**Six-axis arc welding robot on a pedestal**

**Who needs it**
- Small fabrication shops and cell builders who order from our catalogue. They weld steel parts in batches at one station in front of the robot and another behind it.
- It arrives complete with wire spool, wire feeder and torch. The controller and the welding supply are existing cabinets that stand apart.

**What it must do**
- Carry 6 kg at the tool flange, and 10 kg of welding gear elsewhere on the arm.
- Reach 1,450 mm from the base axis to the wrist centre, and turn through 300° about the base.
- Move its three main axes at 130°/s and its wrist axes at 300°/s.
- Return to a taught point within 0.1 mm.
- Weld at 350 A, 60 % duty, with 1.2 mm wire and shielding gas.
- Catch a full-speed overrun of any main axis mechanically.
- Remember its position for two years without mains.

**Limits**
- 350 kg in all; a foot on the floor within 600 × 600 mm.
- Six servo channels at 200 V, with 2,750 W of motors on them in total.
- Indoors, among spatter, fume and grinding dust.

**What it must fit**
- Tools: ISO 9409-1-40-4-M6.
- The arm's mounting face is 800 mm above the floor, with four M16 bolts on a 300 mm square, as in our present cells.
- Wire spools: EN ISO 544 S300, 15 kg.

**Business**
- 800 a year, middle of the market: cost matters, but a robot that stops a shop costs more.
- We are a machine builder with a foundry and a machine shop. We cannot heat-treat light-alloy castings, and this volume does not pay for casting dies.

---

## What the load and the reach ask for

The hardest case is the arm stretched level with 6 kg at the flange and 10 kg of gear on board. It loads the shoulder axis, J2. The power limit matters as much: 2,750 W must cover six motors, so every kilogram that swings has to earn its place.

Two stations call for a base turn of 150° either way. The cables must survive that turn, and the stops must catch what it stores.

## Where the joints, the feeder and the cables go

| Choice | Taken | Alternative | Why it loses |
|---|---|---|---|
| Structure | Jointed arm | Gantry | Reaching 1,450 mm to both sides takes a frame about 2.9 m wide; the foot may be 0.6 m |
| Wire feeder | On the elbow | On the stand | The wire would be pushed through 1.79 + 1.40 = 3.2 m instead of 1.4 m |
| Torch cable | Outside the forearm | Through the wrist | The cable is Ø23, and mitre gears fill the wrist's Ø34 bore |
| Wrist motors | In the forearm head, with belts | On the J5 axis | A 100 mm motor beside a 96 mm fork is at least 196 mm wide at the seam; with belts it is 140 mm |
| J1 motor | Beside the axis, with a spur pair | On the axis | It would block the Ø30 harness |

The welding gear sits behind the elbow, about 0.39 m from J2 at full reach. It costs 10 × 9.81 × 0.39 = 38 N m there, which I accept for steady feeding.

J2 stands 160 mm ahead of the base axis. The lower arm is 580 mm long, and the forearm 880 mm with a 125 mm offset. Reach is 160 + 580 + √(880² + 125²) = 1,629 mm. The spool hangs on the turret, so only J1 carries its weight round.

## Six axes out of 2,750 W

Rated torque is motor torque × ratio × efficiency, for example 4.77 × 121 × 0.85 = 490 N m at J2. J6, and J5 at its peak, are held to what their reducers bear.

| Axis | Motor | Ratio | Rated / peak, N m | Speed | What it needs |
|---|---|---|---|---|---|
| J1 | 800 W | 120 | 245 / 735 | 150°/s | 550 N m to reach full speed in 0.3 s |
| J2 | 1,000 W | 121 | 490 / 1,470 | 160°/s | 486 N m at full reach (estimate) |
| J3 | 600 W | 121 | 195 / 585 | 170°/s | 137 N m, forearm level |
| J4 | 150 W | 104 | 34 / 104 | 340°/s | 10 N m, wrist bent 90° |
| J5 | 100 W | 80 | 18 / 29 | 340°/s | 10 N m |
| J6 | 100 W | 50 | 7 / 23 | 520°/s | 60 N up to 117 mm off its axis |

- J1: an estimated 63 kg m² × 8.7 rad/s² = 550 N m.
- J3: (9 × 0.55 + 3 × 0.92 + 6 × 1.04) × 9.81 = 137 N m, from estimated masses.
- J4 and J5, for the payload alone: 60 N × 0.16 m, with the load's centre 60 mm in front of the flange. A tool reaching further asks for more.
- J4's motor is nearest its limit: 340 / 6 × 103.7 = 5,880 of 6,000 rpm.

J1 to J3 use cycloidal reducers and the wrist uses strain wave reducers. Both have little backlash and include the joint's main bearings. J4's bearing takes 580 N m of tilt; I estimate 365 N m when J1, J2 and J3 accelerate together.

## Iron near the base, aluminium where it swings

Base and turret stay close to the J1 axis, so they can be iron. The turret is ductile because the J2 buffers and the lifting eyes load it in shock. The base is struck only by the J1 stop, whose sleeve bends and so limits the force. The castings beyond J2 are aluminium.

The castings stay as cast, with a yield of about 85 MPa, so I size for stiffness. The forearm tube is weakest at Ø98 outside and Ø87 inside, W = 35,000 mm³. Even J3's whole peak gives only 585,000 / 35,000 = 17 MPa there.

Screw heads would crush this soft metal. Steel rings under the J2 and J3 output screws spread the preload to 60 MPa or less. At the low end of tightening scatter, friction holds:

- J2: 9 × 45 kN / 1.6 × 0.15 × 0.048 m = 1,820 N m, against a peak of 1,470.
- J3: 8 × 28 kN / 1.6 × 0.15 × 0.034 m = 710 N m, against 585.

A diamond pin clocks each joint and adds reserve.

## Catching an overrun

J1 at full speed stores ½ × 63 × 2.62² = 216 J. A lug in the base meets a padded mild steel sleeve under the turret; the sleeve bends and is then renewed. J2 and J3 each have two Ø40 × 15 polyurethane buffers, and the lower arm's walls are solid where they strike. The wrist axes have software limits only.

With J2 swung back, or fully forward with J3 fully up, the feeder could strike the turret or the base, and at most the controller restricts J3 there. J2's rear stop and J3's upward one must come in until the feeder clears both at any angles they allow, with full reach kept, though the arm then folds back less.

## Cables that twist but do not rub

The harness rises through a tube on the J1 axis. It takes 170° over 0.53 m, or 320° a metre, on cable rated for 360. Outside loops take up J2 and J3. The wrist leads pass through J4 and twist over 0.85 m, about 210° a metre.

Three flexible 25 mm² cores carry the welding current: 350 × √0.6 / 75 = 3.6 A/mm². The feeder is live while welding, so it stands on insulators. A bent rod holds the torch cable off the forearm. Earth wires bridge J1 to J4, so no bearing there is the intended earth path.

## How 800 a year are made

| Pieces | Material | Process | What it asks of the shape |
|---|---|---|---|
| Base, gear case | Cast iron | Sand cast, machined | Draft, one core each |
| Turret | Ductile iron | Sand cast on its side, milled | Joint faces on three sides |
| Lower arm, elbow, forearm, wrist body, caps, side covers | A356 | Sand cast, milled | Draft, one core, machining stock |
| J4 mount and disc, wrist nose | 6061-T6 | Turned, drilled; the mount also milled | Mainly round about one axis |
| J1 and J4 spur gears | 16MnCr5 | Hobbed, case-hardened | Free run-out for the hob |
| Cable tubes, trunnion, cross shaft, tool flange | C45 | Turned; running seats ground | Steps along one axis |
| Pedestal | S235 | Cut, welded, then milled | Seats milled after welding |
| Lids, plates, rings | S235, S355, 5052 | Laser cut | Flat |
| Spool stand, torch arm | S235, S355 | Laser cut, bent | One bend each |
| Insulators, tool adaptor | Acetal, phenolic laminate | Laser cut; turned | Plain blocks and rounds |
| Cable rod | 42CrMo4 | Bent soft, then hardened | One plain bar |
| Torch clamp, rod block | 6061-T6, S235 | Sawn, then milled or drilled | Blocks from flat bar |
| Gaskets, battery board | Card and cork, FR4 | Laser cut; etched and assembled | Flat |

Sand patterns suit this volume. Motors, reducers, bearings, belts, mitre gears, feeder, torch, shock sensor and connectors are bought.

## Putting it together and keeping it running

1. Weld the pedestal and mill its seats.
2. Close the J1 reducer with its gear case, set the turret on it, and screw on the base from below. The J1 motor goes in through the turret's top hatch.
3. Fit the J2 drive and the lower arm, then the elbow with its J3 and J4 drives.
4. Build the wrist into the forearm, join it to J4, lay in the harness and close the lids.
5. Dowel and bolt the arm to the pedestal, fit J2's closer rear stop (not in the model yet), then add the feeder, spool and torch.

Grease nipples are on the outside; the J2 and J3 drain plugs lie under covers. The battery hangs under the turret lid and is changed with the controller on and a stop button pressed, which cuts the motors' power and sets their brakes. Mastering holes at every axis restore zero.

## Check against the brief

| Target | Verdict |
|---|---|
| 6 kg at the flange, 10 kg on the arm | To be tested: J2 needs an estimated 486 of 490 N m, which must first be worked out from weighed parts |
| Reach 1,450 mm | Met: 1,629 mm |
| Base turn 300° | Met: 340° |
| 130 and 300°/s | Met for short moves: slowest are 150 and 340°/s. Lifting at full reach at 130°/s, J2's motor must give 486 N m × 2.27 rad/s / 0.85 = 1,300 W, above its rated 1,000 W; its mean load over a working cycle is still to be calculated |
| Repeat within 0.1 mm | Not shown: the J1 spur pair's 2 × 0.08 mm of backlash gives 0.16 / 55.5 / 32.54 × 1,629 = 0.14 mm at full reach if a point is approached from both sides. The pair must mesh closer, then be tested |
| 350 A at 60 % | To be tested for cable heating; the torch's maker must confirm its duty at 350 A. The wire is 1.2 mm, and a hose and valve bring the gas |
| Main axes caught mechanically | Missed with J2 swung back, or fully forward with J3 fully up, where the feeder can strike before a stop does. Elsewhere stops fitted at both ends of J1, J2 and J3; to be tested, once J2's energy and its buffers' squeeze are known |
| Two years without mains | Met with a new pack: 5,200 mAh / 0.2 mA = 26,000 h, three years |
| 350 kg | Met: 295 kg estimated |
| Foot 600 × 600 mm | Met: 500 × 500 mm |
| 2,750 W at 200 V | Met: 2,750 W |
| Spatter, fume and dust | Seals fitted, and gaskets under turret lid, side covers and head cover. Caps, tunnel lid, feeder plate, connector plate, box floor and the 1 mm gap under the base need sealing too, with all earth contacts kept; to be tested |
| Base bolts, height, spool | Met: four M16 on a 300 mm square, 800 mm up; hub bought for S300 |
| Tool face | Met: rim, recess, threads and pin hole match, and the screw heads lie below the standard's full recess depth. The flange is 16 mm thick for this, so a tool's centring boss may enter 16 − 4 (web) − 4 (heads) = 8 mm; 12 mm would leave it only 4 mm. The tool sits 4 mm further out, to be tested with the shop's tools. The torch's adaptor is 15 mm thick to make up for it: with 19 mm the shock sensor would touch a floor anchor as J2 swings down |
| Middle-market cost | Not costed; parts and hours must be priced before release |

Weak spots that stay open:

- J2 has 1 % in hand at rated torque. A larger motor would break the power limit, so the arm must get lighter if it weighs more than estimated.
- After a full-speed crash, buffers or sleeve are renewed, and castings and reducers checked. Small spots of the castings may yield; the buffer forces must show where and how far.
- The outside torch cable can snag, and must be threaded through its eye. Rod or loop must be reshaped wherever it catches in trial moves.
- The arm is hoisted folded, on a spreader, without its spool and, once J2's closer rear stop exists, with that taken off.
- The foam grip for the wrist leads has to be made to order.

I have yet to draw the closer J2 and J3 stops, the closer J1 gear mesh and the missing seals, so the model below doesn't have them. They hold up its release.

design.py (build123d, millimetres) builds the pieces and their assembly, and ends with product, the parts list, where each made piece names the folder of its shop programs. Its other words: bodies: what moves as one, the first standing still; joins: how the copies of a body hold; joints: a tree, each at 0 in the pose drawn; couples: gears, screws, belts and cables; cables: drawn only; order: each copy with the way it comes from, and how far; show: about six seconds of the product at work; stands: false if it is held, hung or bolted down; mounted: what a wall, door or bench holds; yearly: how many are made in a year; spec: the ratings, loads, sizes and flows of such a product; drives: what moves each axis; tools: tool points with their payload; tolerances: datums, sizes and fits that matter, by piece. Part 1 of 6:

FILE: design.py
"""Six-axis arc welding robot on a pedestal, with wire spool, feeder and torch."""

import math
from bisect import bisect
from functools import cache
from itertools import accumulate
from typing import NamedTuple

from build123d import *


# ---------------------------------------------------------------- axes
# Each link has its own frame: x forward, y to the robot's left, z up.
PEDESTAL_H = 800
SHOULDER_X, SHOULDER_Z = 160, 430
ARM_L, ELBOW_OFFSET, FOREARM_L, WRIST_L = 580, 125, 880, 104
POSE = {"J1": -38, "J2": 40.5, "J3": 9, "J4": -40, "J5": 15, "J6": 66}
# J3 counts from the lower arm; with J2 it covers the rated -170 to +190 from level. J5 counts from straight.
# With J2 back the feeder would meet turret or base. While it is fitted, the controller keeps J3 above a line from -95 at J2 -10 to -20 at J2 -90.
LIMITS = {"J1": (-170, 170), "J2": (-90, 155), "J3": (-150, 80), "J4": (-180, 180), "J5": (-140, 140), "J6": (-360, 360)}

FLOOR = Location()
BASE = Pos(0, 0, PEDESTAL_H) * Rot(0, 0, -90)
TURRET = BASE * Rot(0, 0, POSE["J1"])
ARM = TURRET * Pos(SHOULDER_X, 0, SHOULDER_Z) * Rot(0, POSE["J2"], 0)
ELBOW = ARM * Pos(0, 0, ARM_L) * Rot(0, POSE["J3"], 0)
FOREARM = ELBOW * Pos(0, 0, ELBOW_OFFSET) * Rot(POSE["J4"], 0, 0)
WRIST = FOREARM * Pos(FOREARM_L, 0, 0) * Rot(0, POSE["J5"], 0)
FLANGE = WRIST * Pos(WRIST_L, 0, 0) * Rot(POSE["J6"], 0, 0)

FRONT, BACK, LEFT, RIGHT, UP, DOWN = (1, 0, 0), (-1, 0, 0), (0, 1, 0), (0, -1, 0), (0, 0, 1), (0, 0, -1)
ON, UNDER = (Align.CENTER, Align.CENTER, Align.MIN), (Align.CENTER, Align.CENTER, Align.MAX)

# ---------------------------------------------------------------- shop standards
STOCK = 3  # machining allowance on castings
DRAFT = 2
FIT = 0.03  # a pilot is this much under its bore
WIDE_FIT = 0.12  # the same, from 100 across
PRESS = 0.08  # a pressed tube is this much over: twice its bore's tolerance
BEARING_FIT = 0.008  # m5 on shafts, M6 or H6 in housings; shoulders locate the rings
LEAD = 0.5  # lead-in chamfer
BREAK, DEBURR = 1, 0.3  # chamfers on the cut edges that a hand meets: round the joint faces and heavy plates, and elsewhere on what is too large to tumble
POINT, JIG_POINT = 140, 118  # carbide drills, and the drill press's
PITCH = {3: 0.5, 4: 0.7, 5: 0.8, 6: 1, 8: 1.25, 10: 1.5, 12: 1.75, 16: 2, 20: 2.5}
DOWEL_D, DOWEL_L = 4, 10  # ISO 2338
HARD_DOWEL_FIT, DIAMOND_PLAY = 0.012, {"g6": 0.01, "d6": 0.05}  # mean fits of a diamond pin in H7 holes: of its p6 shank, and of its head
GASKET_T, LID_GASKET_T = 0.5, 2  # on milled faces, and on a cast one
GLAND_PITCH = 1.5  # M16 and M20 of glands and fittings
TAP_DRILL = {3: 2.5, 4: 3.3, 5: 4.2, 6: 5, 8: 6.8, 10: 8.5, 12: 10.2}
CLEAR = {3: 3.4, 4: 4.5, 5: 5.5, 6: 6.6, 8: 9, 10: 11, 16: 18, 20: 22}


# ---------------------------------------------------------------- features
def facing(at, way):
    """The plane through at whose z looks that way."""
    return Plane(at, x_dir=LEFT if abs(way[0]) == 1 else FRONT, z_dir=way)


def level(z, way=UP):
    return facing((0, 0, z), way)


def moved(plane, u=0, v=0, w=0, turn=0):
    """The plane shifted along its own axes, then turned about its z."""
    return Plane(plane.location * Pos(u, v, w) * Rot(0, 0, turn))


def polar(r, angle):
    return r * math.cos(math.radians(angle)), r * math.sin(math.radians(angle))


def ring(count, pcd, start=0):
    return [polar(pcd / 2, start + 360 * k / count) for k in range(count)]


def grid(w, h, u=0, v=0):
    return [(u + i * w / 2, v + j * h / 2) for i, j in ((1, 1), (-1, 1), (-1, -1), (1, -1))]


def from_behind(spots):
    """The same spots on a plane that faces the other way."""
    return [(u, -v) for u, v in spots]


def oblong(u0, u1, v0, v1, r):
    return [(u1, v0, r), (u1, v1, r), (u0, v1, r), (u0, v0, r)]


CENTRE = [(0, 0)]


class Flat(NamedTuple):
    """A milled face, w by h with corners r; a disc if only w is given. It takes off what stands up to stock above it."""
    face: Plane
    w: float
    h: float = 0
    r: float = 10
    stock: float = STOCK + 1
    hole: float = 0  # a boss that is left standing

    def cut(self):
        with BuildSketch(self.face) as area:
            RectangleRounded(self.w, self.h, self.r) if self.h else Circle(self.w / 2)
            if self.hole:
                Circle(self.hole / 2, mode=Mode.SUBTRACT)
        extrude(area.sketch, self.stock, mode=Mode.SUBTRACT)


class Bore(NamedTuple):
    """A flat-bottomed seat, H7, with its lead-in."""
    face: Plane
    d: float
    depth: float
    lead: float = LEAD

    def cut(self):
        with Locations(self.face):
            Cylinder(self.d / 2, self.depth, align=UNDER, mode=Mode.SUBTRACT)
            if self.lead:
                Cone(self.d / 2, self.d / 2 + self.lead, self.lead, align=UNDER, mode=Mode.SUBTRACT)


class Rim(NamedTuple):
    """The chamfer round a face, which is given by its corners or its diameter."""
    face: Plane
    corners: list | float
    size: float = BREAK

    def beside(self, by):
        """The face's outline, that much wider all round, at the chamfer mill's tip."""
        edge = outline(self.corners).outer_wire().offset_2d(by) if isinstance(self.corners, list) else Wire.make_circle(self.corners / 2 + by)
        return self.face.offset(-2 * self.size).location * edge

    def cut(self):
        way = self.face.z_dir
        outer, tip = (face if face.normal_at().dot(way) > 0 else -face for face in (Face(self.beside(k * self.size)) for k in (1.5, 1)))
        add(Solid.extrude(outer, way * 2 * self.size) - Solid.extrude_taper(tip, way * 2 * self.size, 45), mode=Mode.SUBTRACT)


class Holes(NamedTuple):
    """Drilled holes. kind: plain, reamed, tapped (d is the thread) or flat (a counterbore or spot face). Blind ones end in the drill's point."""
    face: Plane
    spots: list
    d: float
    depth: float
    kind: str = "plain"
    blind: bool = False
    fine: float = 0  # the pitch, if it isn't coarse
    jig: bool = False  # made on the drill press, whose reamer goes to the hole's floor

    @property
    def pitch(self):
        return self.fine or PITCH[self.d] if self.kind == "tapped" else 0

    @property
    def drill(self):
        return TAP_DRILL[self.d] if self.pitch and not self.fine else self.d - self.fine - 0.2 * (self.kind == "reamed")

    @property
    def drilled(self):
        """Depth of the drill's full diameter."""
        return self.depth + self.blind * (0.6 * (not self.jig) if self.kind == "reamed" else 2.5 * self.pitch)

    def cut(self):
        r, core = self.d / 2, self.drill / 2
        tip = self.drilled + self.blind * core / math.tan(math.radians((JIG_POINT if self.jig else POINT) / 2))
        end = [(core, -self.depth), (core, -self.drilled)] if self.drilled > self.depth else []
        hole = turned([(0, 0), (r, 0), (r, -self.depth), *end, (0, -tip)])
        with Locations(self.face), Locations(*self.spots):
            add(hole, mode=Mode.SUBTRACT)


def tapped(face, spots, m, depth, blind=True, fine=0):
    return Holes(face, spots, m, depth, "tapped", blind, fine)


def dowelled(face, spots, jig=False):
    return Holes(face, spots, DOWEL_D, DOWEL_L / 2 + 0.2, "reamed", True, jig=jig)


def zero_hole(face):
    """Each axis has one in either link. They take the two pins of its mastering gauge when the axis stands at zero"""
    return Holes(face, CENTRE, DOWEL_D, 4.5, "reamed", True, jig=True)


def radial(r, angle, z=0, plane=Plane.XY):
    """The plane that touches a cylinder about the plane's z."""
    return Plane(plane.location * Rot(0, 0, angle) * facing((r, 0, z), FRONT).location)


def spigot(d):
    return d - (WIDE_FIT if d >= 100 else FIT)


def machine(*features):
    for feature in features:
        feature.cut()


def outline(corners, plane=Plane.XY):
    """A face through corners (u, v) or (u, v, radius)."""
    with BuildSketch() as sketch:
        with BuildLine():
            Polyline(*[c[:2] for c in corners], close=True)
        make_face()
        for u, v, r in (c for c in corners if len(c) > 2 and c[2]):
            fillet(sketch.vertices().sort_by_distance((u, v, 0))[0], r)
    face = sketch.face()
    return plane.location * (face if face.normal_at().Z > 0 else -face)


def turned(profile, plane=Plane.XY):
    """A solid of revolution about the plane's z, through (r, z) or (r, z, radius)."""
    with BuildPart() as solid:
        revolve(outline(profile, Plane.XZ), Axis.Z)
    return plane.location * solid.part


def drafted(corners, plane, up, down=0, edge=0, draft=DRAFT):
    """A block that is widest on the plane, its parting, and has rounded ends."""
    with BuildPart() as block:
        for way, height in ((1, up), (-1, down)):
            if height:
                extrude(outline(corners, plane), height, dir=plane.z_dir * way,
                        taper=draft) if way > 0 else extrude(-outline(corners, plane), height, taper=draft)
        if edge:
            ends = block.faces().filter_by(plane).filter_by(lambda f: abs(plane.to_local_coords(f.center()).Z) > 0.1)
            fillet(ends.edges(), edge)
    return block.part


def roof(face, rise=1.2):
    """What lies beyond two faces that meet on the plane's x and fall away from it by the draft."""
    fall = 200 * math.tan(math.radians(rise))
    return face.location * Solid.extrude(outline([(-200, -fall), (0, 0), (200, -fall), (200, 30), (-200, 30)], Plane.YZ.offset(-200)), (400, 0, 0))


class Steps(NamedTuple):
    """A turned piece along z: (diameter, z at which it ends) from start upward, outside and inside."""
    outside: list
    inside: list = []
    start: float = 0
    lead: float = LEAD
    nose: float = 0  # length of a 20 degree lead-in at the start, for a seal's lip

    def contour(self, inner=False):
        """(r, z) from the bottom to the top, with every outer corner chamfered and slight steps ramped."""
        steps, way, z, points = self.inside if inner else self.outside, -1 if inner else 1, self.start, []
        for k, (d, end) in enumerate(steps):
            r, c = d / 2, self.lead if d else 0
            below = not k or way * (d - steps[k - 1][0]) > 2 * c
            above = k == len(steps) - 1 or way * (d - steps[k + 1][0]) > 2 * c
            ramps = [0 <= n < len(steps) and 0 < way * (steps[n][0] - d) <= 2 * c for n in (k - 1, k + 1)]
            points += [(r - way * c, z), (r, z + c)] if below and c else [(r, z + ramps[0])]
            points += [(r, end - c), (r - way * c, end)] if above and c else [(r, end - ramps[1])]
            z = end
        if self.nose and not inner:
            r = steps[0][0] / 2
            points[:2] = [(r - self.nose * math.tan(math.radians(20)), self.start), (r, self.start + self.nose)]
        return points

    def section(self):
        bore = self.contour(True) or [(0, self.start), (0, self.outside[-1][1])]
        return outline(self.contour() + bore[::-1], Plane.XZ)


class Plate(NamedTuple):
    """A cut blank on z = 0: its corners (or its diameter), holes (u, v, d), slots (u, v, length, width, angle), and threads that are drilled and tapped afterwards."""
    corners: list | float
    thickness: float
    holes: list = []
    slots: list = []
    taps: dict = {}

    @property
    def threads(self):
        return [tapped(level(self.thickness), spots, m, self.thickness, False, GLAND_PITCH * (m >= 16)) for m, spots in self.taps.items()]

    def blank(self):
        with BuildSketch() as sketch:
            add(outline(self.corners)) if isinstance(self.corners, list) else Circle(self.corners / 2)
            for u, v, d in self.holes:
                with Locations((u, v)):
                    Circle(d / 2, mode=Mode.SUBTRACT)
            for u, v, length, width, angle in self.slots:
                with Locations((u, v)):
                    SlotOverall(length, width, angle, mode=Mode.SUBTRACT)
        return sketch.sketch


class Bracket(NamedTuple):
    """Two plates and the bend between them. The leg ends at v = bend, and the flange begins at its own v = 0."""
    leg: Plate
    bend: float
    angle: float
    radius: float
    flange: Plate

    @property
    def axis(self):
        return Axis((0, self.bend, self.leg.thickness + self.radius), FRONT)

    @property
    def flange_plane(self):
        return Plane(Pos(self.axis.position) * Rot(self.angle, 0, 0) * Pos(0, 0, -self.axis.position.Z))


def flank(module, teeth, backlash):
    """One side of a tooth of 20 degrees pressure angle: (radius, degrees from the tooth's middle), root to tip."""
    pitch = module * teeth / 2
    base, root, tip = pitch * math.cos(math.radians(20)), pitch - 1.25 * module, pitch + module

    def roll(r):
        angle = math.acos(min(base / r, 1))
        return math.tan(angle) - angle

    half = (math.pi * module / 2 - backlash) / (2 * pitch) + roll(pitch)
    return [(r, math.degrees(half - roll(r))) for r in (root, (root + pitch) / 2, pitch, (pitch + tip) / 2, tip + 0.25 * module)]


def tooth_gap(module, teeth, backlash):
    """The room between two teeth, centred on +x."""
    side = [(r, 180 / teeth - angle) for r, angle in flank(module, teeth, backlash)]
    left, right = ([polar(r, way * angle) for r, angle in side] for way in (1, -1))
    with BuildSketch() as gap:
        with BuildLine():
            Spline(left)
            Spline(right)
            Line(left[0], right[0])
            Line(left[-1], right[-1])
        make_face()
    return gap.face()


def cut_teeth(module, teeth, z0, z1):
    """Spur teeth; one of them stands on +x."""
    with BuildSketch(Plane.XY.offset(z0)) as gaps:
        with PolarLocations(0, teeth, 180 / teeth):
            add(tooth_gap(module, teeth, BACKLASH))
    extrude(gaps.sketch, z1 - z0, dir=UP, mode=Mode.SUBTRACT)


def cleared(spots, m):
    return [(u, v, CLEAR[m]) for u, v in spots]


def section(x, y0, y1, z0, z1, powers, mid, spans=20):
    """A full oval across x, y0 to y1 wide at height mid and z0 to z1 high, which leans in from mid by the draft."""
    y, half, edges = (y0 + y1) / 2, (y1 - y0) / 2, []
    for high, power in zip((z1 - mid, z0 - mid), powers):
        lean = math.tan(math.radians(DRAFT)) * abs(high)
        turns = [k * math.pi / 400 for k in range(401)]
        rise = [abs(math.sin(t)) ** (2 / power) if 0 < k < 400 else 0 for k, t in enumerate(turns)]
        fine = [Vector(x, y + (half - lean * r) * math.copysign(abs(math.cos(t)) ** (2 / power), math.cos(t)), mid + high * r) for t, r in zip(turns, rise)]
        run = [0, *accumulate((b - a).length for a, b in zip(fine, fine[1:]))]
        spots = [(bisect(run, s := run[-1] * k / spans) - 1, s) for k in range(1, spans)]
        points = [fine[0], *(fine[i] + (fine[i + 1] - fine[i]) * ((s - run[i]) / (run[i + 1] - run[i])) for i, s in spots), fine[-1]]
        ways = [Vector(0, -lean, way * high).normalized() * (run[-1] / spans) for way in (1, -1)]
        edges.append(Edge.make_spline(points, ways, parameters=list(range(spans + 1)), scale=False))
    return Wire(edges)


# ---------------------------------------------------------------- sizes of the bought drives
class Servo(NamedTuple):
    watts: int
    torque: float  # rated, N m; three times as much at peak
    top_rpm: int
    frame: float
    length: float  # with brake and encoder
    flange: float
    pilot: float
    pcd: float
    screw: int
    shaft: float
    shaft_l: float
    key: int  # 0: a flat for a set screw
    grams: int

    @property
    def bolts(self):
        return ring(4, self.pcd, 45)


class Reducer(NamedTuple):
    """Along z toward the output, with the flange from z = 0 to thick."""
    name: str
    ratio: float
    flange: float
    thick: float
    pcd: float
    count: int
    screw: int
    body: float
    back: float
    front: float
    out: float  # z of the output face
    hub: float
    hub_pcd: float
    hub_count: int
    hub_screw: int
    hub_thread: float
    grams: int

    @property
    def bolts(self):
        return ring(self.count, self.pcd, 180 / self.count)

    @property
    def hub_bolts(self):
        return ring(self.hub_count, self.hub_pcd)


class Pin(NamedTuple):
    """A diamond pin between the screws of a bolt circle; half of its length is the shank."""
    pcd: float
    angle: float
    d: float
    length: float
    head: str = "g6"
    step: float = 0  # the shank is this much thinner than the head

    @property
    def spots(self):
        return [polar(self.pcd / 2, self.angle)]

    @property
    def place(self):
        return Rot(0, 0, self.angle) * Pos(self.pcd / 2, 0)


J1_SERVO = Servo(800, 2.55, 5000, 80, 150, 10, 70, 90, 5, 14, 28, 5, 3600)
J2_SERVO = Servo(1000, 4.77, 3500, 110, 160, 12, 95, 130, 8, 19, 40, 6, 6500)
J3_SERVO = Servo(600, 1.91, 5000, 80, 140, 10, 70, 90, 5, 14, 28, 5, 3100)
J4_SERVO = Servo(150, 0.48, 6000, 40, 120, 5, 30, 46, 4, 8, 25, 0, 800)
WRIST_SERVO = Servo(100, 0.32, 6000, 40, 100, 5, 30, 46, 4, 8, 17, 0, 650)
PILOT_H = 2.5

J1_GEAR = Reducer("cycloidal reducer, hollow, size 50, 32.54 to 1, 490 N m, with main bearings", 32.54, 222, 20, 204, 8, 8, 182, 12, 44, 50, 140, 112, 8, 10,
                  22, 12500)
J2_GEAR = Reducer("cycloidal reducer size 60, 121 to 1, 600 N m, with main bearings", 121, 190, 20, 172, 12, 8, 154, 24, 38, 44, 124, 96, 9, 10, 22, 8900)
J3_GEAR = Reducer("cycloidal reducer size 25, 121 to 1, 245 N m, with main bearings", 121, 133, 16, 123, 12, 5, 112, 22, 34, 40, 90, 68, 8, 8, 18, 3800)
J4_OD = 147  # flange diameter
J4_FT = 11  # flange thickness
J4_PCD = 132  # flange bolt circle
J4_N = 12  # flange screws
J4_HOLE = 5.5  # flange screw holes
J4_BODY = 115  # body diameter below and above the flange, h7 below
J4_DEPTH = 32.5  # body below the seat
J4_OUTZ = 25  # output face above the seat
J4_L = 65.5  # length of the hollow shaft, which is the length over all
J4_BORE = 36  # free bore for cables
J4_SHAFT = 44  # shaft diameter at the output
J4_OUTD = 97  # output face diameter
J4_SPIGOT = 4  # the output stands this far out of the case, as a pilot
J4_OPCD = 72  # output bolt circle
J4_ON = 12  # output threads
J4_OM = 5  # output thread
J4_IND = 54  # input end diameter, h7
J4_IPCD = 45  # input bolt circle
J4_IM = 4  # input threads, six, for a pulley or rotor
# Forearm, wrist and payload tilt J4's bearing by 100 N m at rest, and by 365 N m when J1, J2 and J3 all take the shortest ramp, 0.3 s to full speed.
J4_GEAR = Reducer("strain wave reducer, hollow unit 32, 50 to 1, 76 N m, bore 36, with output pilot, tilting moment 580 N m", 50, J4_OD, J4_FT, J4_PCD, J4_N, 5,
                  J4_BODY, J4_DEPTH, J4_OUTZ - J4_SPIGOT, J4_OUTZ, J4_OUTD, J4_OPCD, J4_ON, J4_OM, 1.5 * J4_OM, 4360)
# The wrist's two are stock gear sets on crossed roller bearings, which their supplier houses to this robot's slim sizes.
# Each input shaft runs in two ball bearings, one in the end cover and one in the output, which take the pull of belt or gear.
J5_GEAR = Reducer("strain wave reducer, flat, sealed, shaft input on two bearings, size 17, 80 to 1, 19 N m mean, 29 at peak", 80, 76, 4, 68, 8, 3, 60, 0, 16, 22,
                  46, 27, 12, 3, 6.5, 430)
J6_GEAR = Reducer("strain wave reducer, high torque, shaft input, size 14, 50 to 1, 7 N m, 23 at peak", 50, 68, 7, 60, 8, 3, 52, 24, 12, 18, 40, 17, 6, 4, 8,
                  520)

J1_MODULE, J1_TEETH = 1.5, (20, 74)
J4_MODULE, J4_TEETH = 1, (27, 56)  # the pinion passes the seat of its motor's pilot
J1_CENTRES, J4_CENTRES = J1_MODULE * sum(J1_TEETH) / 2, J4_MODULE * sum(J4_TEETH) / 2
BACKLASH = 0.08
BELT_PITCH, BELT_W, PULLEY_TEETH = 3, 6, 24  # HTD 3M
BELT_TEETH = {"J5": 116, "J6": 146}
BELT_SPAN = {axis: (teeth - PULLEY_TEETH) * BELT_PITCH / 2 for axis, teeth in BELT_TEETH.items()}
SEAL_W = 7
CORD, FACE_CORD, SQUEEZE = 3, 2, 0.25  # O-rings round a pilot, and between two faces
FACE_GLAND = (1 - SQUEEZE) * FACE_CORD
HUB_RINGS = {J1_GEAR: 90, J2_GEAR: 48, J3_GEAR: 48}  # they keep the grease from the output screws
SHAFT_COLLAR, SHAFT_FLAT = 3, 0.5
# A pilot centres the lower arm on each of its reducers, and the J3 reducer in the elbow, and one diamond pin clocks it. The pin is pressed into the
# casting with its lands along the bolt circle, so that its distance from the pilot may scatter
HUB_PINS = {J2_GEAR: Pin(J2_GEAR.hub_pcd, 180, 10, 30), J3_GEAR: Pin(J3_GEAR.hub_pcd, 22.5, 8, 24)}
CASE_PINS = {J3_GEAR: Pin(J3_GEAR.pcd, 0, 5, 20)}
DIAMOND_LAND, DIAMOND_FLANK = 0.3, 30  # a land's width as a share of the diameter, and degrees
# J1's stop pin: a screw draws a padded mild steel sleeve into a deep seat. The pad cushions a slow overrun. At full speed, 220 J, the sleeve
# bends at 14 to 21 kN while the turret runs on by 5 degrees, and is then renewed
STOP_SEAT, STOP_OUT, STOP_BOSS, STOP_SCREW = 30, 35, 46, 8
STOP_SLEEVE, STOP_PAD, STOP_WASHER = (9, 20, STOP_SEAT + STOP_OUT), (20 - PRESS, 28, STOP_OUT), (8.4, 16, 1.6)  # bore, outside, length; the pad is stretched on
BUFFER, BUFFER_STUD = (40, 15), (8, 9)  # the stops of J2 and J3
KEYWAY = {5: (3, 2.3), 6: (3.5, 2.8)}  # DIN 6885: depth in shaft and hub


def pin_seat(face, pin):
    return Holes(face, pin.spots, pin.d, pin.length / 2 + 0.2, "reamed", True, jig=True)


def inner_boss(face, r, depth):
    """Metal that the core leaves behind a face."""
    add(turned([(0, -depth), (r, -depth, 3), (r + 1, 0), (0, 0)], face), mode=Mode.SUBTRACT)


# ================================================================ base
# The aluminium castings are A356 as cast, for the shop cannot temper it. Stiffness sizes the links: peak torque bends them at about 11 MPa, against
# a yield of 85. Screws with their threads in them are tightened as class 8.8, and those of the link joints bear on steel
BASE_W, BASE_FOOT, BASE_PAD = 360, 22, 2
BASE_R, BASE_TOP, BASE_WALL = 178, 158, 8
BASE_BOLTS = grid(300, 300)  # four M16
BOX_X, BOX_W, BOX_H = -340, 230, 140  # connector box
DECK_Z, DECK_UNDER = 100, 80  # seat of the J1 carrier, and of its screws
DECK_T = 23  # 1500 N m tilt it by about 0.5 arcmin, at 22 MPa
J1_TUBE_D = 45
J1_STOP_R = 151  # a lug in the base meets a padded pin under the turret within a degree of either limit
J1_LUG_R, J1_LUG_T, J1_LUG_TOP, J1_LUG_ROOT = 115, 23, 139, 22  # it runs from that radius into the wall, and flares into the deck
J1_DRAIN = tapped(facing((0, 35, DECK_UNDER), DOWN), CENTRE, 10, DECK_Z - DECK_UNDER, False, 1)
BASE_DOWELS, BASE_DOWEL = grid(200, 336), (8, 32)  # all four hold the base in the fixture, and two locate it on the pedestal
# A dowel centres the base, and a diamond pin opposite it only clocks it, so that any robot goes onto any pedestal. The pin's shoulder stands on the
# top plate
BASE_PIN = Pin(2 * math.hypot(*BASE_DOWELS[2]), math.degrees(math.atan2(BASE_DOWELS[2][1], BASE_DOWELS[2][0])), *BASE_DOWEL, "d6", 2)
BASE_PIN_ZONE = 0.05  # position tolerance of their holes, in the base and in the top plate
SOCKET_FACE = facing((BOX_X, 0, 72), BACK)
SOCKET_BOLTS = [(u, v) for u in (-98, 0, 98) for v in (-56, 56)]
FLOOR_SINK = 8  # the connector box's floor and its screw heads stay above the pads
FLOOR_FACE, FLOOR_BOLTS = facing((-263, 0, FLOOR_SINK), DOWN), grid(110, 220)
FLOOR_SEAT = Flat(moved(FLOOR_FACE, -10), 176, BOX_W + 24, stock=FLOOR_SINK - BASE_PAD)
BASE_TAPER = 3  # the drum's radius loses this much from foot to rim
RATING_PLATE = (25, 20, 0.5)  # degrees round the drum, height, thickness
RATING_PLATES, RATING_BOLTS = (76, 140), (-11, 11)  # heights of the two, and their screws in degrees


def drum(angle, z):
    """The plane that touches the base's drum there."""
    lean = BASE_TAPER / (BASE_TOP - BASE_PAD)
    return Plane(radial(BASE_R - lean * (z - BASE_PAD), angle, z).location * Rot(-math.degrees(math.atan(lean)), 0, 0))


RATING_SHIFTS = [drum(0, z).location * drum(0, RATING_PLATES[0]).location.inverse() for z in RATING_PLATES]
RATING_SEATS = [Plane(shift * drum(angle, RATING_PLATES[0]).location) for shift in RATING_SHIFTS for angle in RATING_BOLTS]
BASE_PADS = [Flat(facing((x, y, 0), DOWN), 62) for x, y in BASE_BOLTS]
BASE_UNDER = [Flat(level(DECK_UNDER, DOWN), 142), Bore(level(DECK_UNDER, DOWN), J1_TUBE_D, DECK_Z - DECK_UNDER)]
BASE_DECK = [Flat(level(DECK_Z + 4), 162), Bore(level(DECK_Z + 4), J1_GEAR.hub, 4),
             Holes(level(DECK_Z), J1_GEAR.hub_bolts, CLEAR[10], DECK_Z - DECK_UNDER)]
BASE_REAR = [Flat(SOCKET_FACE, BOX_W + 24, BOX_H + 12, stock=5.5), tapped(SOCKET_FACE, SOCKET_BOLTS, 5, 11)]
BASE_DOWEL_HOLES = Holes(level(BASE_FOOT + BASE_PAD), BASE_DOWELS, BASE_DOWEL[0], BASE_FOOT, "reamed")
BASE_SEATS = [Flat(facing((x, y, BASE_FOOT), UP), 34) for x, y in BASE_BOLTS]
BASE_HOLES = [Holes(level(BASE_FOOT), BASE_BOLTS, CLEAR[16], BASE_FOOT), J1_DRAIN, tapped(FLOOR_FACE, FLOOR_BOLTS, 4, 9),
              zero_hole(radial(BASE_R - 2.5, -90, BASE_TOP - 10)), *(tapped(face, CENTRE, 3, 5) for face in RATING_SEATS)]


@cache
def base_casting():
    """The outside as cast, and the room that the core leaves."""
    half, inner, parting, soffit = BASE_W / 2, BASE_R - BASE_WALL, level(BASE_PAD), DECK_UNDER - STOCK
    toe = J1_LUG_T / 2 + J1_LUG_ROOT + 1
    flare = [(toe, DECK_Z - 5, 0), (toe, DECK_Z, 0), (J1_LUG_T / 2, DECK_Z, J1_LUG_ROOT), (J1_LUG_T / 2 - 1, J1_LUG_TOP, 3)]
    with BuildPart() as lug:
        extrude(outline(flare + [(-y, z, r) for y, z, r in flare[::-1]], Plane.YZ), BASE_R)
        add(turned([(J1_LUG_R, soffit), (inner + 2, soffit), (inner + 2, BASE_TOP), (J1_LUG_R + 2, BASE_TOP)]), mode=Mode.INTERSECT)
    with BuildPart() as outer:
        add(drafted(oblong(-half, half, -half, half, 30), parting, BASE_FOOT, edge=3))
        add(turned([(0, BASE_PAD), (BASE_R, BASE_PAD), (BASE_R - BASE_TAPER, BASE_TOP, 2), (0, BASE_TOP)]))
        add(drafted(oblong(BOX_X - STOCK - 2, -100, -BOX_W / 2, BOX_W / 2, 6), parting, BOX_H, edge=3, draft=1.2))
        add(turned([(78, DECK_Z + 4 + STOCK), (80, soffit + DECK_T, 3), (inner - 4, soffit + DECK_T, 6), (inner - 2, BASE_TOP + 1), (0, BASE_TOP + 1),
                    (0, DECK_Z + 4 + STOCK)]), mode=Mode.SUBTRACT)
        add(lug.part)
        with Locations([(x, y, BASE_PAD) for x, y in BASE_BOLTS]):
            Cone(27, 28, BASE_PAD + STOCK, align=UNDER)
    with BuildPart() as room:
        add(turned([(0, -20), (inner, -20), (inner - 2, soffit, 8), (19, soffit), (18, 125), (0, 125)]))
        add(drafted(oblong(BOX_X + 14, -BASE_R - 2, -105, 105, 8), level(-20), BOX_H + 14, edge=5, draft=1.2))
        add(drafted(oblong(-200, -140, -60, 60, 8), level(-20), 95, edge=5))
        add(drafted(oblong(-86, 86, -44, 44, 12), SOCKET_FACE.offset(-20), 50))
    return outer.part, room.part


def make_base():
    outer, room = base_casting()
    with BuildPart() as base:
        add(outer)
        add(room, mode=Mode.SUBTRACT)
        machine(*BASE_PADS, FLOOR_SEAT, *BASE_UNDER, *BASE_DECK, *BASE_REAR, *BASE_SEATS, *BASE_HOLES, BASE_DOWEL_HOLES)
    return base.part


def make_rating_plate():
    """The lower one, as its screws bend it onto the drum."""
    (angle, high, thick), z = RATING_PLATE, RATING_PLATES[0]
    with BuildPart() as plate:
        revolve(drum(-angle / 2, z) * outline(oblong(-high / 2, high / 2, 0, thick, 0), Plane.YZ), Axis.Z, angle)
        machine(*(Holes(drum(bolt, z).offset(1), CENTRE, CLEAR[3], 2) for bolt in RATING_BOLTS))
    return plate.part


# ================================================================ gear case of J1
TURRET_Z = 162  # the turret's underside
CASE_Z, CASE_TOP, CASE_ROOF = DECK_Z + J1_GEAR.out, 200, 188
CASE_D, CASE_PILOT = 272, 232
CASE_BOLTS = ring(8, 256)
J1_MOTOR_ANGLE = 120
J1_MOTOR = moved(level(CASE_TOP), *polar(J1_CENTRES, J1_MOTOR_ANGLE), turn=J1_MOTOR_ANGLE)
J1_SEAL = (J1_TUBE_D, 62, SEAL_W)

GEAR_CASE = Steps([(CASE_D, TURRET_Z), (spigot(CASE_PILOT), CASE_TOP)], [(J1_GEAR.body, CASE_ROOF), (52, CASE_TOP - SEAL_W - 1), (J1_SEAL[1], CASE_TOP)],
                  CASE_Z, 1)
CASE_HOLES = [tapped(level(CASE_Z, DOWN), J1_GEAR.bolts, 8, 17), Holes(level(CASE_Z, DOWN), CASE_BOLTS, CLEAR[8], TURRET_Z - CASE_Z)]
J1_INLET, J1_MOTOR_SEAT = facing((-83, 20, CASE_TOP), UP), PILOT_H + FACE_GLAND
TURRET_EARTH = moved(level(CASE_TOP), -88, 55, turn=260)
CASE_MOTOR_SEAT = [Bore(J1_MOTOR, J1_SERVO.pilot, J1_MOTOR_SEAT), Bore(J1_MOTOR.offset(-J1_MOTOR_SEAT), 35, CASE_TOP - CASE_ROOF - J1_MOTOR_SEAT, 0),
                   tapped(J1_MOTOR, J1_SERVO.bolts, 5, 7.2), tapped(J1_INLET, CENTRE, 6, CASE_TOP - CASE_ROOF, False), tapped(TURRET_EARTH, CENTRE, 5, 9)]


def gear_case_casting():
    rim, pilot, bore, low = CASE_D / 2 + 2.5, CASE_PILOT / 2 + 2.5, J1_GEAR.body / 2 - 2.5, CASE_Z - STOCK
    return (turned([(0, low), (rim, low), (rim - 0.6, TURRET_Z + STOCK, 2), (pilot + 1, TURRET_Z + STOCK, 3), (pilot, CASE_TOP + STOCK, 2),
                    (0, CASE_TOP + STOCK)]),
            turned([(0, low), (bore, low), (bore - 1, CASE_ROOF - STOCK, 3), (0, CASE_ROOF - STOCK)]))


def make_gear_case():
    with BuildPart() as case:
        revolve(GEAR_CASE.section(), Axis.Z)
        machine(*CASE_HOLES, *CASE_MOTOR_SEAT)
    return case.part


# ================================================================ turret
TURRET_R, TURRET_WALL, TURRET_TOP, TURRET_FLOOR = 180, 7, 463, 18
LEAN = 1.5  # draft of the faces that stay as cast
DOME_RIM, DOME_TOP = 236, 266
BARREL_R, BARREL_BORE = 114, 90
TOWER_R, TOWER_W = 173, 160
J2_SEAT = facing((SHOULDER_X, -6, SHOULDER_Z), RIGHT)
J2_MOTOR = facing((SHOULDER_X, 52, SHOULDER_Z), LEFT)
J2_CAP = facing((SHOULDER_X, 170, SHOULDER_Z), LEFT)
J2_CAP_BOLTS = ring(6, 191)
J2_SEAL = (30, 47, SEAL_W)
TURRET_LID = moved(Plane(Pos(0, 0, TURRET_TOP) * Rot(-LEAN, 0, 0)), -37, 65)
TURRET_HATCH, TURRET_LID_BOLTS = 112, grid(100, 100)  # the J1 motor lifts out through it


def dome(x, y):
    """The plane that touches the drum's roof there."""
    r, slope = math.hypot(x, y), math.degrees(math.atan2(DOME_TOP - DOME_RIM, TURRET_R))
    return Plane(Rot(0, 0, math.degrees(math.atan2(y, x))) * Pos(r, 0, DOME_TOP - r * math.tan(math.radians(slope))) * Rot(0, slope, 0))


# The robot is hoisted by a spreader, at J2 -70 and J3 80 and without its spool; its centre of gravity then lies between the eyes.
EYES = [moved(TURRET_LID, -101, 27, 3), moved(TURRET_LID, 78, 30, 10, 90), moved(dome(-65, -130), turn=-60)]
TUNNEL = [(115, 178, 6), (115, 290, 14), (-35, 265, 14), (-35, 178, 6)]  # the harness leaves through it
TUNNEL_ROOM = [(107, 185, 5), (107, 280, 8), (-27, 259, 8), (-27, 185, 5)]
TUNNEL_LID, TUNNEL_WINDOW = facing((40, -182, 220), RIGHT), oblong(-49, 49, -27, 27, 8)
TUNNEL_LID_BOLTS = grid(114, 46)
HARNESS_OUT = moved(Plane(facing((TUNNEL[0][0], 0, 254), FRONT).location * Rot(0, -LEAN, 0)), -138, 0, -1)
GROMMET_HOLE, GROMMET_PANEL = 35, 6
# Stand and spool lie inside the elbow's sweep and outside the feeder's, so that J2 can swing right back.
STAND_FACE = facing((-60, 188, 225), LEFT)
STAND_BOLTS = grid(40, 40)
BARREL_TAPER = 0.06


def barrel(y, angle):
    """The plane that touches the shoulder barrel there, that far above the front."""
    return Plane(Pos(SHOULDER_X, y, SHOULDER_Z) * Rot(0, 90 - angle, 0) * Pos(0, 0, BARREL_R - BARREL_TAPER * y) * Rot(-math.degrees(BARREL_TAPER), 0, 0))


VENT_AT = barrel(29, 120).offset(0.5)  # of the J2 reducer's grease
BREATHER_AT, BARREL_THREAD = barrel(86, 90), barrel(77, 15)  # the motor room's breather, and a blanked thread for the user's hose clips
J2_NIPPLE = facing((SHOULDER_X + BARREL_R - 1, 29, SHOULDER_Z), FRONT)
J1_NIPPLE = radial(TURRET_R, 160, 205)  # a tube leads from it to the gear case
J1_STOP = facing((-J1_STOP_R, 0, TURRET_Z), DOWN)
STOP_LUG, STOP_LUG_W = Plane(Pos(195, 0, 258) * Rot(0, 40, 0)), 48  # its face lies as the arm does at the forward limit
# The arm meets a buffer within a degree of either limit, and would have to crush all of it to reach iron
J2_STOPS = [dome(-110, -66), moved(Plane(STOP_LUG.location * Rot(LEAN, 0, 0)), 0, -66)]

TURRET_UNDER = [Flat(level(TURRET_Z, DOWN), 2 * TURRET_R + 2, stock=5), Bore(level(TURRET_Z, DOWN), CASE_PILOT, TURRET_FLOOR + 2, 1),
                tapped(level(TURRET_Z, DOWN), CASE_BOLTS, 8, TURRET_FLOOR + 1, False)]
TURRET_STOP = [Bore(J1_STOP, STOP_SLEEVE[1] + 0.1, STOP_SEAT, 0), tapped(J1_STOP.offset(-STOP_SEAT), CENTRE, STOP_SCREW, STOP_BOSS - STOP_SEAT + 1, False)]
TURRET_GEAR_SIDE = [Flat(J2_SEAT, 2 * BARREL_R + 6), Bore(J2_SEAT, J2_GEAR.body, J2_GEAR.back + 4, 1), tapped(J2_SEAT, J2_GEAR.bolts, 8, 17)]
TURRET_MOTOR_SIDE = [Flat(J2_CAP, 216), Flat(J2_MOTOR, 148), Bore(J2_MOTOR, J2_SERVO.pilot, 3), Bore(J2_MOTOR.offset(-3), J2_SEAL[1], SEAL_W + 1),
                     Bore(J2_MOTOR.offset(-4 - SEAL_W), 40, 4, 0), tapped(J2_MOTOR, J2_SERVO.bolts, 8, 15), tapped(J2_CAP, J2_CAP_BOLTS, 5, 11)]
TURRET_RIMS = [Rim(level(TURRET_Z, DOWN), 2 * TURRET_R), Rim(J2_CAP, 204), Rim(J2_SEAT, 2 * BARREL_R - 3)]
TURRET_TUNNEL = [Flat(moved(TUNNEL_LID, 0, 14), 152, 114), tapped(TUNNEL_LID, TUNNEL_LID_BOLTS, 5, 13, False)]
TURRET_STAND = [Flat(STAND_FACE, 82, 84), tapped(STAND_FACE, STAND_BOLTS, 8, 14)]
TURRET_HOLES = [tapped(TURRET_LID, TURRET_LID_BOLTS, 5, 13, False), tapped(EYES[0], CENTRE, 10, 19), *(tapped(eye, CENTRE, 10, 24, False) for eye in EYES[1:]),
                tapped(BREATHER_AT, CENTRE, 20, 9, False, GLAND_PITCH), tapped(BARREL_THREAD, CENTRE, 8, 9, False),
                tapped(VENT_AT, CENTRE, 12, 15, False, 1.5), tapped(J2_NIPPLE, CENTRE, 6, 15, False), tapped(J1_NIPPLE, CENTRE, 10, 9, False, 1),
                tapped(J2_STOPS[0], CENTRE, 8, 15, False), tapped(J2_STOPS[1], CENTRE, 8, 12),
                zero_hole(radial(TURRET_R, -90, TURRET_Z + 9)), zero_hole(facing((SHOULDER_X + BARREL_R, 8, SHOULDER_Z), FRONT))]


def core_bosses(plane, servo, low, high):
    """They keep the motor's screw holes out of the grease."""
    r = servo.screw + 2
    with Locations(plane), Locations(*servo.bolts):
        add(turned([(0, low), (r, low, 2), (r + 0.5, high), (0, high)]), mode=Mode.SUBTRACT)


def tower_section(y, wall=0):
    """The side outline at y: from the drum up into the shoulder barrel, and back along the top."""
    half = math.sqrt((TOWER_R - wall) ** 2 - y * y)
    r, top, low = BARREL_R - BARREL_TAPER * y - wall, TURRET_TOP - math.tan(math.radians(LEAN)) * y - (12 if wall else 0), 200 + 0.03 * y - wall
    neck, nape, heel, axis = 60 + wall, 40 + wall, 28 - wall, Vector(SHOULDER_X, SHOULDER_Z)
    below = Vector(half + neck, SHOULDER_Z - math.sqrt((r + neck) ** 2 - (half + neck - SHOULDER_X) ** 2))
    behind = Vector(SHOULDER_X - math.sqrt((r + nape) ** 2 - (top + nape - SHOULDER_Z) ** 2), top + nape)
    chin, brow = (axis + (centre - axis).normalized() * r for centre in (below, behind))
    with BuildLine() as side:
        Polyline((-half, top - heel), (-half, low), (half, low), (half, below.Y))
        TangentArc((half, below.Y), chin, tangent=(0, 1))
        ThreePointArc(chin, axis + Vector(polar(r, 45)), brow)
        TangentArc((behind.X, top), brow, tangent=(1, 0))
        Line((behind.X, top), (heel - half, top))
        TangentArc((heel - half, top), (-half, top - heel), tangent=(-1, 0))
    return Plane.XZ.offset(-y) * Face(side.wire())


@cache
def turret_casting():
    wall, low, axis = TURRET_WALL, TURRET_Z - STOCK, facing((SHOULDER_X, 0, SHOULDER_Z), LEFT)
    with BuildPart() as outer:
        add(turned([(0, low - 5), (TURRET_R, low - 5), (TURRET_R, DOME_RIM, 30), (0, DOME_TOP)]))
        add(roof(level(low - 2, DOWN), 1), mode=Mode.SUBTRACT)
        loft([tower_section(y) for y in (0, 35, 70, 100, 125, 145, TOWER_W)])
        add(turned([(0, -6 - STOCK), (BARREL_R - 1.5, -6 - STOCK), (BARREL_R - 1, 0), (104, 4), (102, 170 + STOCK), (0, 170 + STOCK)], axis))
        add(drafted(TUNNEL, Plane.XZ, 182 + STOCK, edge=4, draft=LEAN))
        upper, lower = (STOP_LUG.from_local_coords((way * STOP_LUG_W / 2, 0)) for way in (-1, 1))
        add(drafted([(140, 212, 4), (176, 212, 8), (lower.X, lower.Z, 4), (upper.X, upper.Z, 4), (140, upper.Z, 4)], Plane.XZ, 90, edge=3,
                    draft=LEAN))  # lug of the forward stop
        add(drafted(oblong(-37, 37, -39, 39, 12), STAND_FACE.offset(-58), 58 + STOCK, edge=4))  # lug of the spool stand
        add(drafted(oblong(-160, -104, 432, TURRET_TOP + 3, 6), Plane.XZ, 0, 112, edge=4, draft=LEAN))  # lugs of the eye bolts
        add(drafted(oblong(25, 80, 432, TURRET_TOP + 10, 2), Plane.XZ, 0, 112, draft=LEAN))
    with BuildPart() as room:
        inner, floor = TURRET_R - wall, TURRET_Z + TURRET_FLOOR
        add(turned([(0, floor), (inner, floor, 4), (inner, DOME_RIM - 6, 23), (0, DOME_TOP - wall)]))
        loft([tower_section(y, wall) for y in (wall, 35, 70, 100, 120, 138, TOWER_W - wall)])
        add(drafted(TUNNEL_ROOM, Plane.XZ.offset(-2), 172, draft=LEAN))
        add(drafted(oblong(149, 171, 220, 263, 6), Plane.XZ.offset(9), 72, edge=3, draft=LEAN))  # inside the stop's lug
        add(drafted(oblong(-TURRET_R - 20, 17 - J1_STOP_R, -21, 21, 16), level(TURRET_Z), STOP_BOSS, edge=3), mode=Mode.SUBTRACT)  # the stop's boss
        for face, r, depth in ((J2_STOPS[0], 22, 14), (EYES[2], 13, 18)):
            inner_boss(face, r, depth)
        add(turned([(0, 0), (110, 0), (110, 52 + STOCK), (0, 52 + STOCK)], axis), mode=Mode.SUBTRACT)  # wall between reducer and motor
        add(turned([(0, -35), (73, -35), (74, 19), (100, 19, 4), (100, 38, 4), (17, 38), (17, 52 + STOCK), (BARREL_BORE, 52 + STOCK, 6), (BARREL_BORE, 195),
                    (0, 195)], axis))
        core_bosses(axis, J2_SERVO, 28, 40)
        add(turned([(0, low - 25), (CASE_PILOT / 2 - STOCK, low - 25), (CASE_PILOT / 2 - STOCK, floor + 5), (0, floor + 5)]))
        add(turned([(0, -20), (TURRET_HATCH / 2, -20), (TURRET_HATCH / 2, 2), (0, 2)], TURRET_LID))
        hole, rim = GROMMET_HOLE / 2, GROMMET_HOLE / 2 + 3.5
        add(turned([(0, -GROMMET_PANEL), (rim + 6, -GROMMET_PANEL), (rim + 6, 28, 4), (0, 28)], HARNESS_OUT), mode=Mode.SUBTRACT)
        add(turned([(0, -16), (rim, -16), (rim, -GROMMET_PANEL), (hole, -GROMMET_PANEL), (hole, 0), (rim, 0), (rim, 8), (hole, 24), (0, 24)], HARNESS_OUT))
        add(drafted(TUNNEL_WINDOW, TUNNEL_LID.offset(-18), 45))
    return outer.part, room.part


def make_turret():
    outer, room = turret_casting()
    with BuildPart() as turret:
        add(outer)
        add(room, mode=Mode.SUBTRACT)
        machine(*TURRET_UNDER, *TURRET_STOP, *TURRET_GEAR_SIDE, *TURRET_MOTOR_SIDE, *TURRET_TUNNEL, *TURRET_STAND, *TURRET_RIMS, *TURRET_HOLES)
    return turret.part


# ================================================================ lower arm
ARM_ROWS = [(20, -110, 96, -22), (104, -136, 58, -24), (190, -154, 16, -30), (285, -171, -3, -39), (375, -181, -4, -46), (450, -178, 4, -47),
            (520, -140, 36, -47), (590, -72, 60, -47)]  # z, rear, front, inner side
ARM_MID, ARM_OUT, ARM_WALL = -66, -106, 10
ARM_FACE = -110  # seat of the covers
J2_HUB_R, J3_HUB_R = 122, 88
J2_OUT = facing((0, J2_SEAT.origin.Y - J2_GEAR.out, 0), LEFT)
J3_SEAT = facing((0, -9, 0), RIGHT)  # on the elbow housing
J3_OUT = facing((0, J3_SEAT.origin.Y - J3_GEAR.out, ARM_L), LEFT)
J2_HEADS, J3_HEADS = facing((0, -70, 0), RIGHT), facing((0, -68, ARM_L), RIGHT)
J2_COVER, J3_COVER, ARM_COVER = (facing((x, ARM_FACE, z), RIGHT) for x, z in ((0, 0), (0, ARM_L), (-80, 305)))
J2_COVER_BOLTS, J3_COVER_BOLTS = ring(6, 196), ring(4, 142, 45)
ARM_COVER_BOLTS = [(u, v) for u in (-36, 36) for v in (-145, -50, 50, 145)]

ARM_INNER = [Flat(J2_OUT.offset(4), 156), Bore(J2_OUT.offset(4), J2_GEAR.hub, 4), Holes(J2_OUT, J2_GEAR.hub_bolts, CLEAR[10], 20),
             Flat(J3_OUT.offset(4), 2 * J3_HUB_R + 6), Bore(J3_OUT.offset(4), J3_GEAR.hub, 4), Holes(J3_OUT, J3_GEAR.hub_bolts, CLEAR[8], 19)]
DRAIN_BOSS, DRAIN_H = 34, 3
DRAINS = [tapped(heads.offset(DRAIN_H), CENTRE, 10, 17, False, 1) for heads in (J2_HEADS, J3_HEADS)]
ARM_PINS = [Holes(face, from_behind(HUB_PINS[gear].spots), HUB_PINS[gear].d, face.origin.Y - heads.origin.Y, "reamed")
            for gear, face, heads in ((J2_GEAR, J2_OUT, J2_HEADS), (J3_GEAR, J3_OUT, J3_HEADS))]
ARM_EARTH = moved(facing((-72, -64, 432), RIGHT), turn=180)  # on a boss behind the harness cover
ARM_EARTH_SEAT = Flat(ARM_EARTH, 26)
ARM_BLANK = facing((-60, -28, 135), LEFT)  # a blanked thread for the user's hose clips
ARM_BLANK_SEAT = Flat(ARM_BLANK, 16)
# The walls are solid where the buffers strike them, and J2's front anvil runs on into the hub
J2_ANVILS, J3_ANVILS, ANVIL_R = [(34, 166), (36, 128), (-180, 270)], [(24, 458), (-130, 548)], 40
ARM_OUTER = [Flat(J2_COVER, 240), Flat(J3_COVER, 170), Flat(ARM_COVER, 100, 336), Flat(J2_HEADS, 122, hole=DRAIN_BOSS), Flat(J3_HEADS, 90, hole=DRAIN_BOSS)]
ARM_RIMS = [Rim(J3_OUT.offset(4), 2 * J3_HUB_R - 3), Rim(ARM_COVER, oblong(-45.5, 45.5, -163.5, 163.5, 21.5))]
ARM_THREADS = [tapped(J2_COVER, J2_COVER_BOLTS, 4, 10), tapped(J3_COVER, J3_COVER_BOLTS, 4, 10), tapped(ARM_COVER, ARM_COVER_BOLTS, 4, 9),
               tapped(ARM_EARTH, CENTRE, 5, 9), tapped(ARM_BLANK, CENTRE, 8, 11, False)]
J3_AXIS, J3_ZERO = facing((0, 0, 0), RIGHT), -45
ARM_ZEROS = [zero_hole(facing((J2_HUB_R - 1, -20, 0), FRONT)), zero_hole(radial(J3_HUB_R, J3_ZERO, 56, moved(J3_AXIS, 0, ARM_L)))]

@cache
def lower_arm_casting():
    lengthwise, raw = Plane((0, 0, 0), x_dir=UP, z_dir=LEFT), ARM_FACE - STOCK
    shoulder, elbow = facing((0, 0, 0), LEFT), facing((0, 0, ARM_L), LEFT)

    def beam(wall):
        return Solid.make_loft([lengthwise * section(z, x0 + wall, x1 - wall, ARM_OUT + wall, inner - wall, (4.5, 3.5), ARM_MID)
                                for z, x0, x1, inner in ARM_ROWS])

    with BuildPart() as outer:
        add(beam(0))
        add(turned([(0, raw), (J2_HUB_R - 12, raw, 6), (J2_HUB_R, ARM_MID), (J2_HUB_R - 2, -8, 3), (0, -8)], shoulder))
        fillet(outer.edges(Select.NEW), 8)
        add(turned([(0, raw), (J3_HUB_R - 6, raw, 5), (J3_HUB_R, ARM_MID), (J3_HUB_R - 2, -42), (0, -42)], elbow))
        add(drafted(oblong(-46, 46, -164, 164, 22), ARM_COVER.offset(-20), 20 + STOCK))
        add(turned([(0, -43), (76, -43), (78, -50), (105, -50, 6), (107, 0), (0, 0)], shoulder), mode=Mode.SUBTRACT)  # skirt over the reducer
        add(turned([(0, -120), (92, -120), (90, -68, 8), (62, -68), (60, -73), (0, -73)], shoulder), mode=Mode.SUBTRACT)
        add(turned([(0, -120), (64, -120), (62, -71, 6), (0, -71)], elbow), mode=Mode.SUBTRACT)
        for plane in (shoulder, elbow):  # grease pockets
            add(turned([(0, -57), (20, -57, 4), (21, -40), (0, -40)], plane), mode=Mode.SUBTRACT)
    with BuildPart() as room:
        add(beam(ARM_WALL))
        for plane, r in ((shoulder, J2_HUB_R - 4), (elbow, J3_HUB_R - 6)):
            add(turned([(0, -150), (r, -150), (r, 0), (0, 0)], plane), mode=Mode.SUBTRACT)
        for x, z in J2_ANVILS + J3_ANVILS:
            add(turned([(0, 0), (ANVIL_R, 0), (ANVIL_R, 150), (0, 150)], facing((x, 0, z), RIGHT)), mode=Mode.SUBTRACT)
        inner_boss(-ARM_EARTH.offset(-12), 9, 12 + STOCK)
        add(drafted(oblong(-28, 28, -146, 146, 20), ARM_COVER.offset(-26), 54))
    return outer.part, room.part


def make_lower_arm():
    outer, room = lower_arm_casting()
    with BuildPart() as arm:
        add(outer)
        add(room, mode=Mode.SUBTRACT)
        machine(*ARM_INNER, *ARM_OUTER, *ARM_RIMS, *ARM_PINS, ARM_EARTH_SEAT, ARM_BLANK_SEAT, *ARM_THREADS, *ARM_ZEROS, *DRAINS)
    return arm.part


# ================================================================ elbow housing
ELBOW_RIGHT, ELBOW_LEFT, ELBOW_WALL, ELBOW_TOP, ELBOW_SLOPE, ELBOW_DRAFT = 42, 80, 7, 205, 20, 1.2
ELBOW_SIDE = [(128, 30, 6), (128, 209, 8), (40, 209, 30), (-178, 130, 8), (-178, 98, 10), (-70, 30, 20)]
ELBOW_ROOM = [(112, 60, 8), (112, 192, 4), (41, 189, 20), (-166, 114, 3), (-166, 103, 3), (-98, 60, 10)]
CHIN, CHIN_WALL = [(150, -35, 12), (150, 42, 6), (20, 42, 6), (20, -35, 6)], 16
J3_BARREL_R, J3_BARREL_BORE, J4_R = 86, 66, 78
J3_MOTOR, J3_CAP = facing((0, 36, 0), LEFT), facing((0, 125, 0), LEFT)
J3_CAP_BOLTS = ring(4, 144, 45)
J3_SEAL = (25, 40, SEAL_W)
J3_NIPPLE = facing((0, 16, 0.5 - J3_BARREL_R), DOWN)
J4_FACE = facing((135, 0, ELBOW_OFFSET), FRONT)
J4_PILOT, J4_BOLTS = 132, ring(6, 144, 30)
SLOPE = Plane(Pos(40, 0, ELBOW_TOP) * Rot(0, -ELBOW_SLOPE, 0))
SLOPE_BOLTS = [(u, v) for u in (-22, -112, -190) for v in (-25, 62)]
SLOPE_RIB, SLOPE_RIB_H = oblong(-200, -4, -38, 2, 8), 5  # on the left side, under the feeder pad
ROD_SEAT = facing((100, 18, ELBOW_TOP), UP)
ROD_BOLTS = [(0, -13), (0, 13)]
TAIL = Vector(ELBOW_SIDE[5][:2]) - Vector(ELBOW_SIDE[4][:2])  # underside, where the feeder's lead leaves
TAIL_FACE = Plane(Pos(ELBOW_SIDE[4][0], 0, ELBOW_SIDE[4][1]) * Rot(0, math.degrees(math.atan2(-TAIL.Y, TAIL.X)), 0) * Rot(180 + ELBOW_DRAFT, 0, 0))
TAIL_GLAND = moved(TAIL_FACE, 50, -44)
TOP_CLIP = moved(level(ELBOW_TOP), 72, 13, turn=240)
# A solid lug joins chin and J4 barrel in the sector that the lower arm never sweeps. The arm's front and back meet a buffer on it within a degree
# of the limits. A full-speed overrun, 60 J, squeezes a buffer by 5 with about 25 kN
J3_LUG_FACES = [Plane(Pos(x, 0, z) * Rot(0, angle, 0)) for x, z, angle in ((122, 2, 207), (97, 92, -70))]
J3_LUG_ENDS, J3_LUG_H = [(-26, 31), (-44, 24)], 87  # how far each face runs to either side of its buffer
J3_STOPS = [moved(Plane(face.location * Rot(ELBOW_DRAFT, 0, 0)), 0, -64) for face in J3_LUG_FACES]
ELBOW_EARTH = moved(Plane(Pos(0, 0, ELBOW_ROOM[0][1]) * Rot(ELBOW_DRAFT, 0, 0)), -72, 10, turn=90)  # on the room's floor

ELBOW_GEAR_SIDE = [Bore(J3_SEAT.offset(ELBOW_RIGHT - 8), J3_GEAR.flange + 5, ELBOW_RIGHT - 8, 0), Bore(J3_SEAT, J3_GEAR.body, J3_GEAR.back + 3, 1),
                   tapped(J3_SEAT, J3_GEAR.bolts, 5, 11), pin_seat(J3_SEAT, CASE_PINS[J3_GEAR])]
ELBOW_MOTOR_SIDE = [Flat(J3_CAP, 170), Flat(J3_MOTOR, 112), Bore(J3_MOTOR, J3_SERVO.pilot, 3), Bore(J3_MOTOR.offset(-3), J3_SEAL[1], SEAL_W + 1),
                    Bore(J3_MOTOR.offset(-4 - SEAL_W), 32, 5, 0), tapped(J3_MOTOR, J3_SERVO.bolts, 5, 11.5), tapped(J3_CAP, J3_CAP_BOLTS, 4, 10)]
ELBOW_FRONT = [Flat(J4_FACE, 2 * J4_R + 4, stock=5), Bore(J4_FACE, J4_PILOT, 25, 1), tapped(J4_FACE, J4_BOLTS, 5, 13)]
ELBOW_OVER = [Flat(facing((80, 19, ELBOW_TOP), UP), 120, 146), tapped(ROD_SEAT, ROD_BOLTS, 5, 14, False)]
ELBOW_SLANT = [Flat(moved(SLOPE, -116, 19), 270, 146, stock=6), tapped(SLOPE, SLOPE_BOLTS, 6, 11)]
ELBOW_HOLES = [tapped(J3_NIPPLE, CENTRE, 6, 8), Holes(J3_NIPPLE, CENTRE, 5, 18), tapped(TAIL_GLAND, CENTRE, 16, 12, False, GLAND_PITCH),
               tapped(TOP_CLIP, CENTRE, 5, 16, False), tapped(ELBOW_EARTH, CENTRE, 5, 9), zero_hole(radial(J3_BARREL_R, J3_ZERO, 28, J3_AXIS))]
ELBOW_STOPS = [tapped(face, CENTRE, BUFFER_STUD[0], BUFFER_STUD[1] + 2) for face in J3_STOPS]
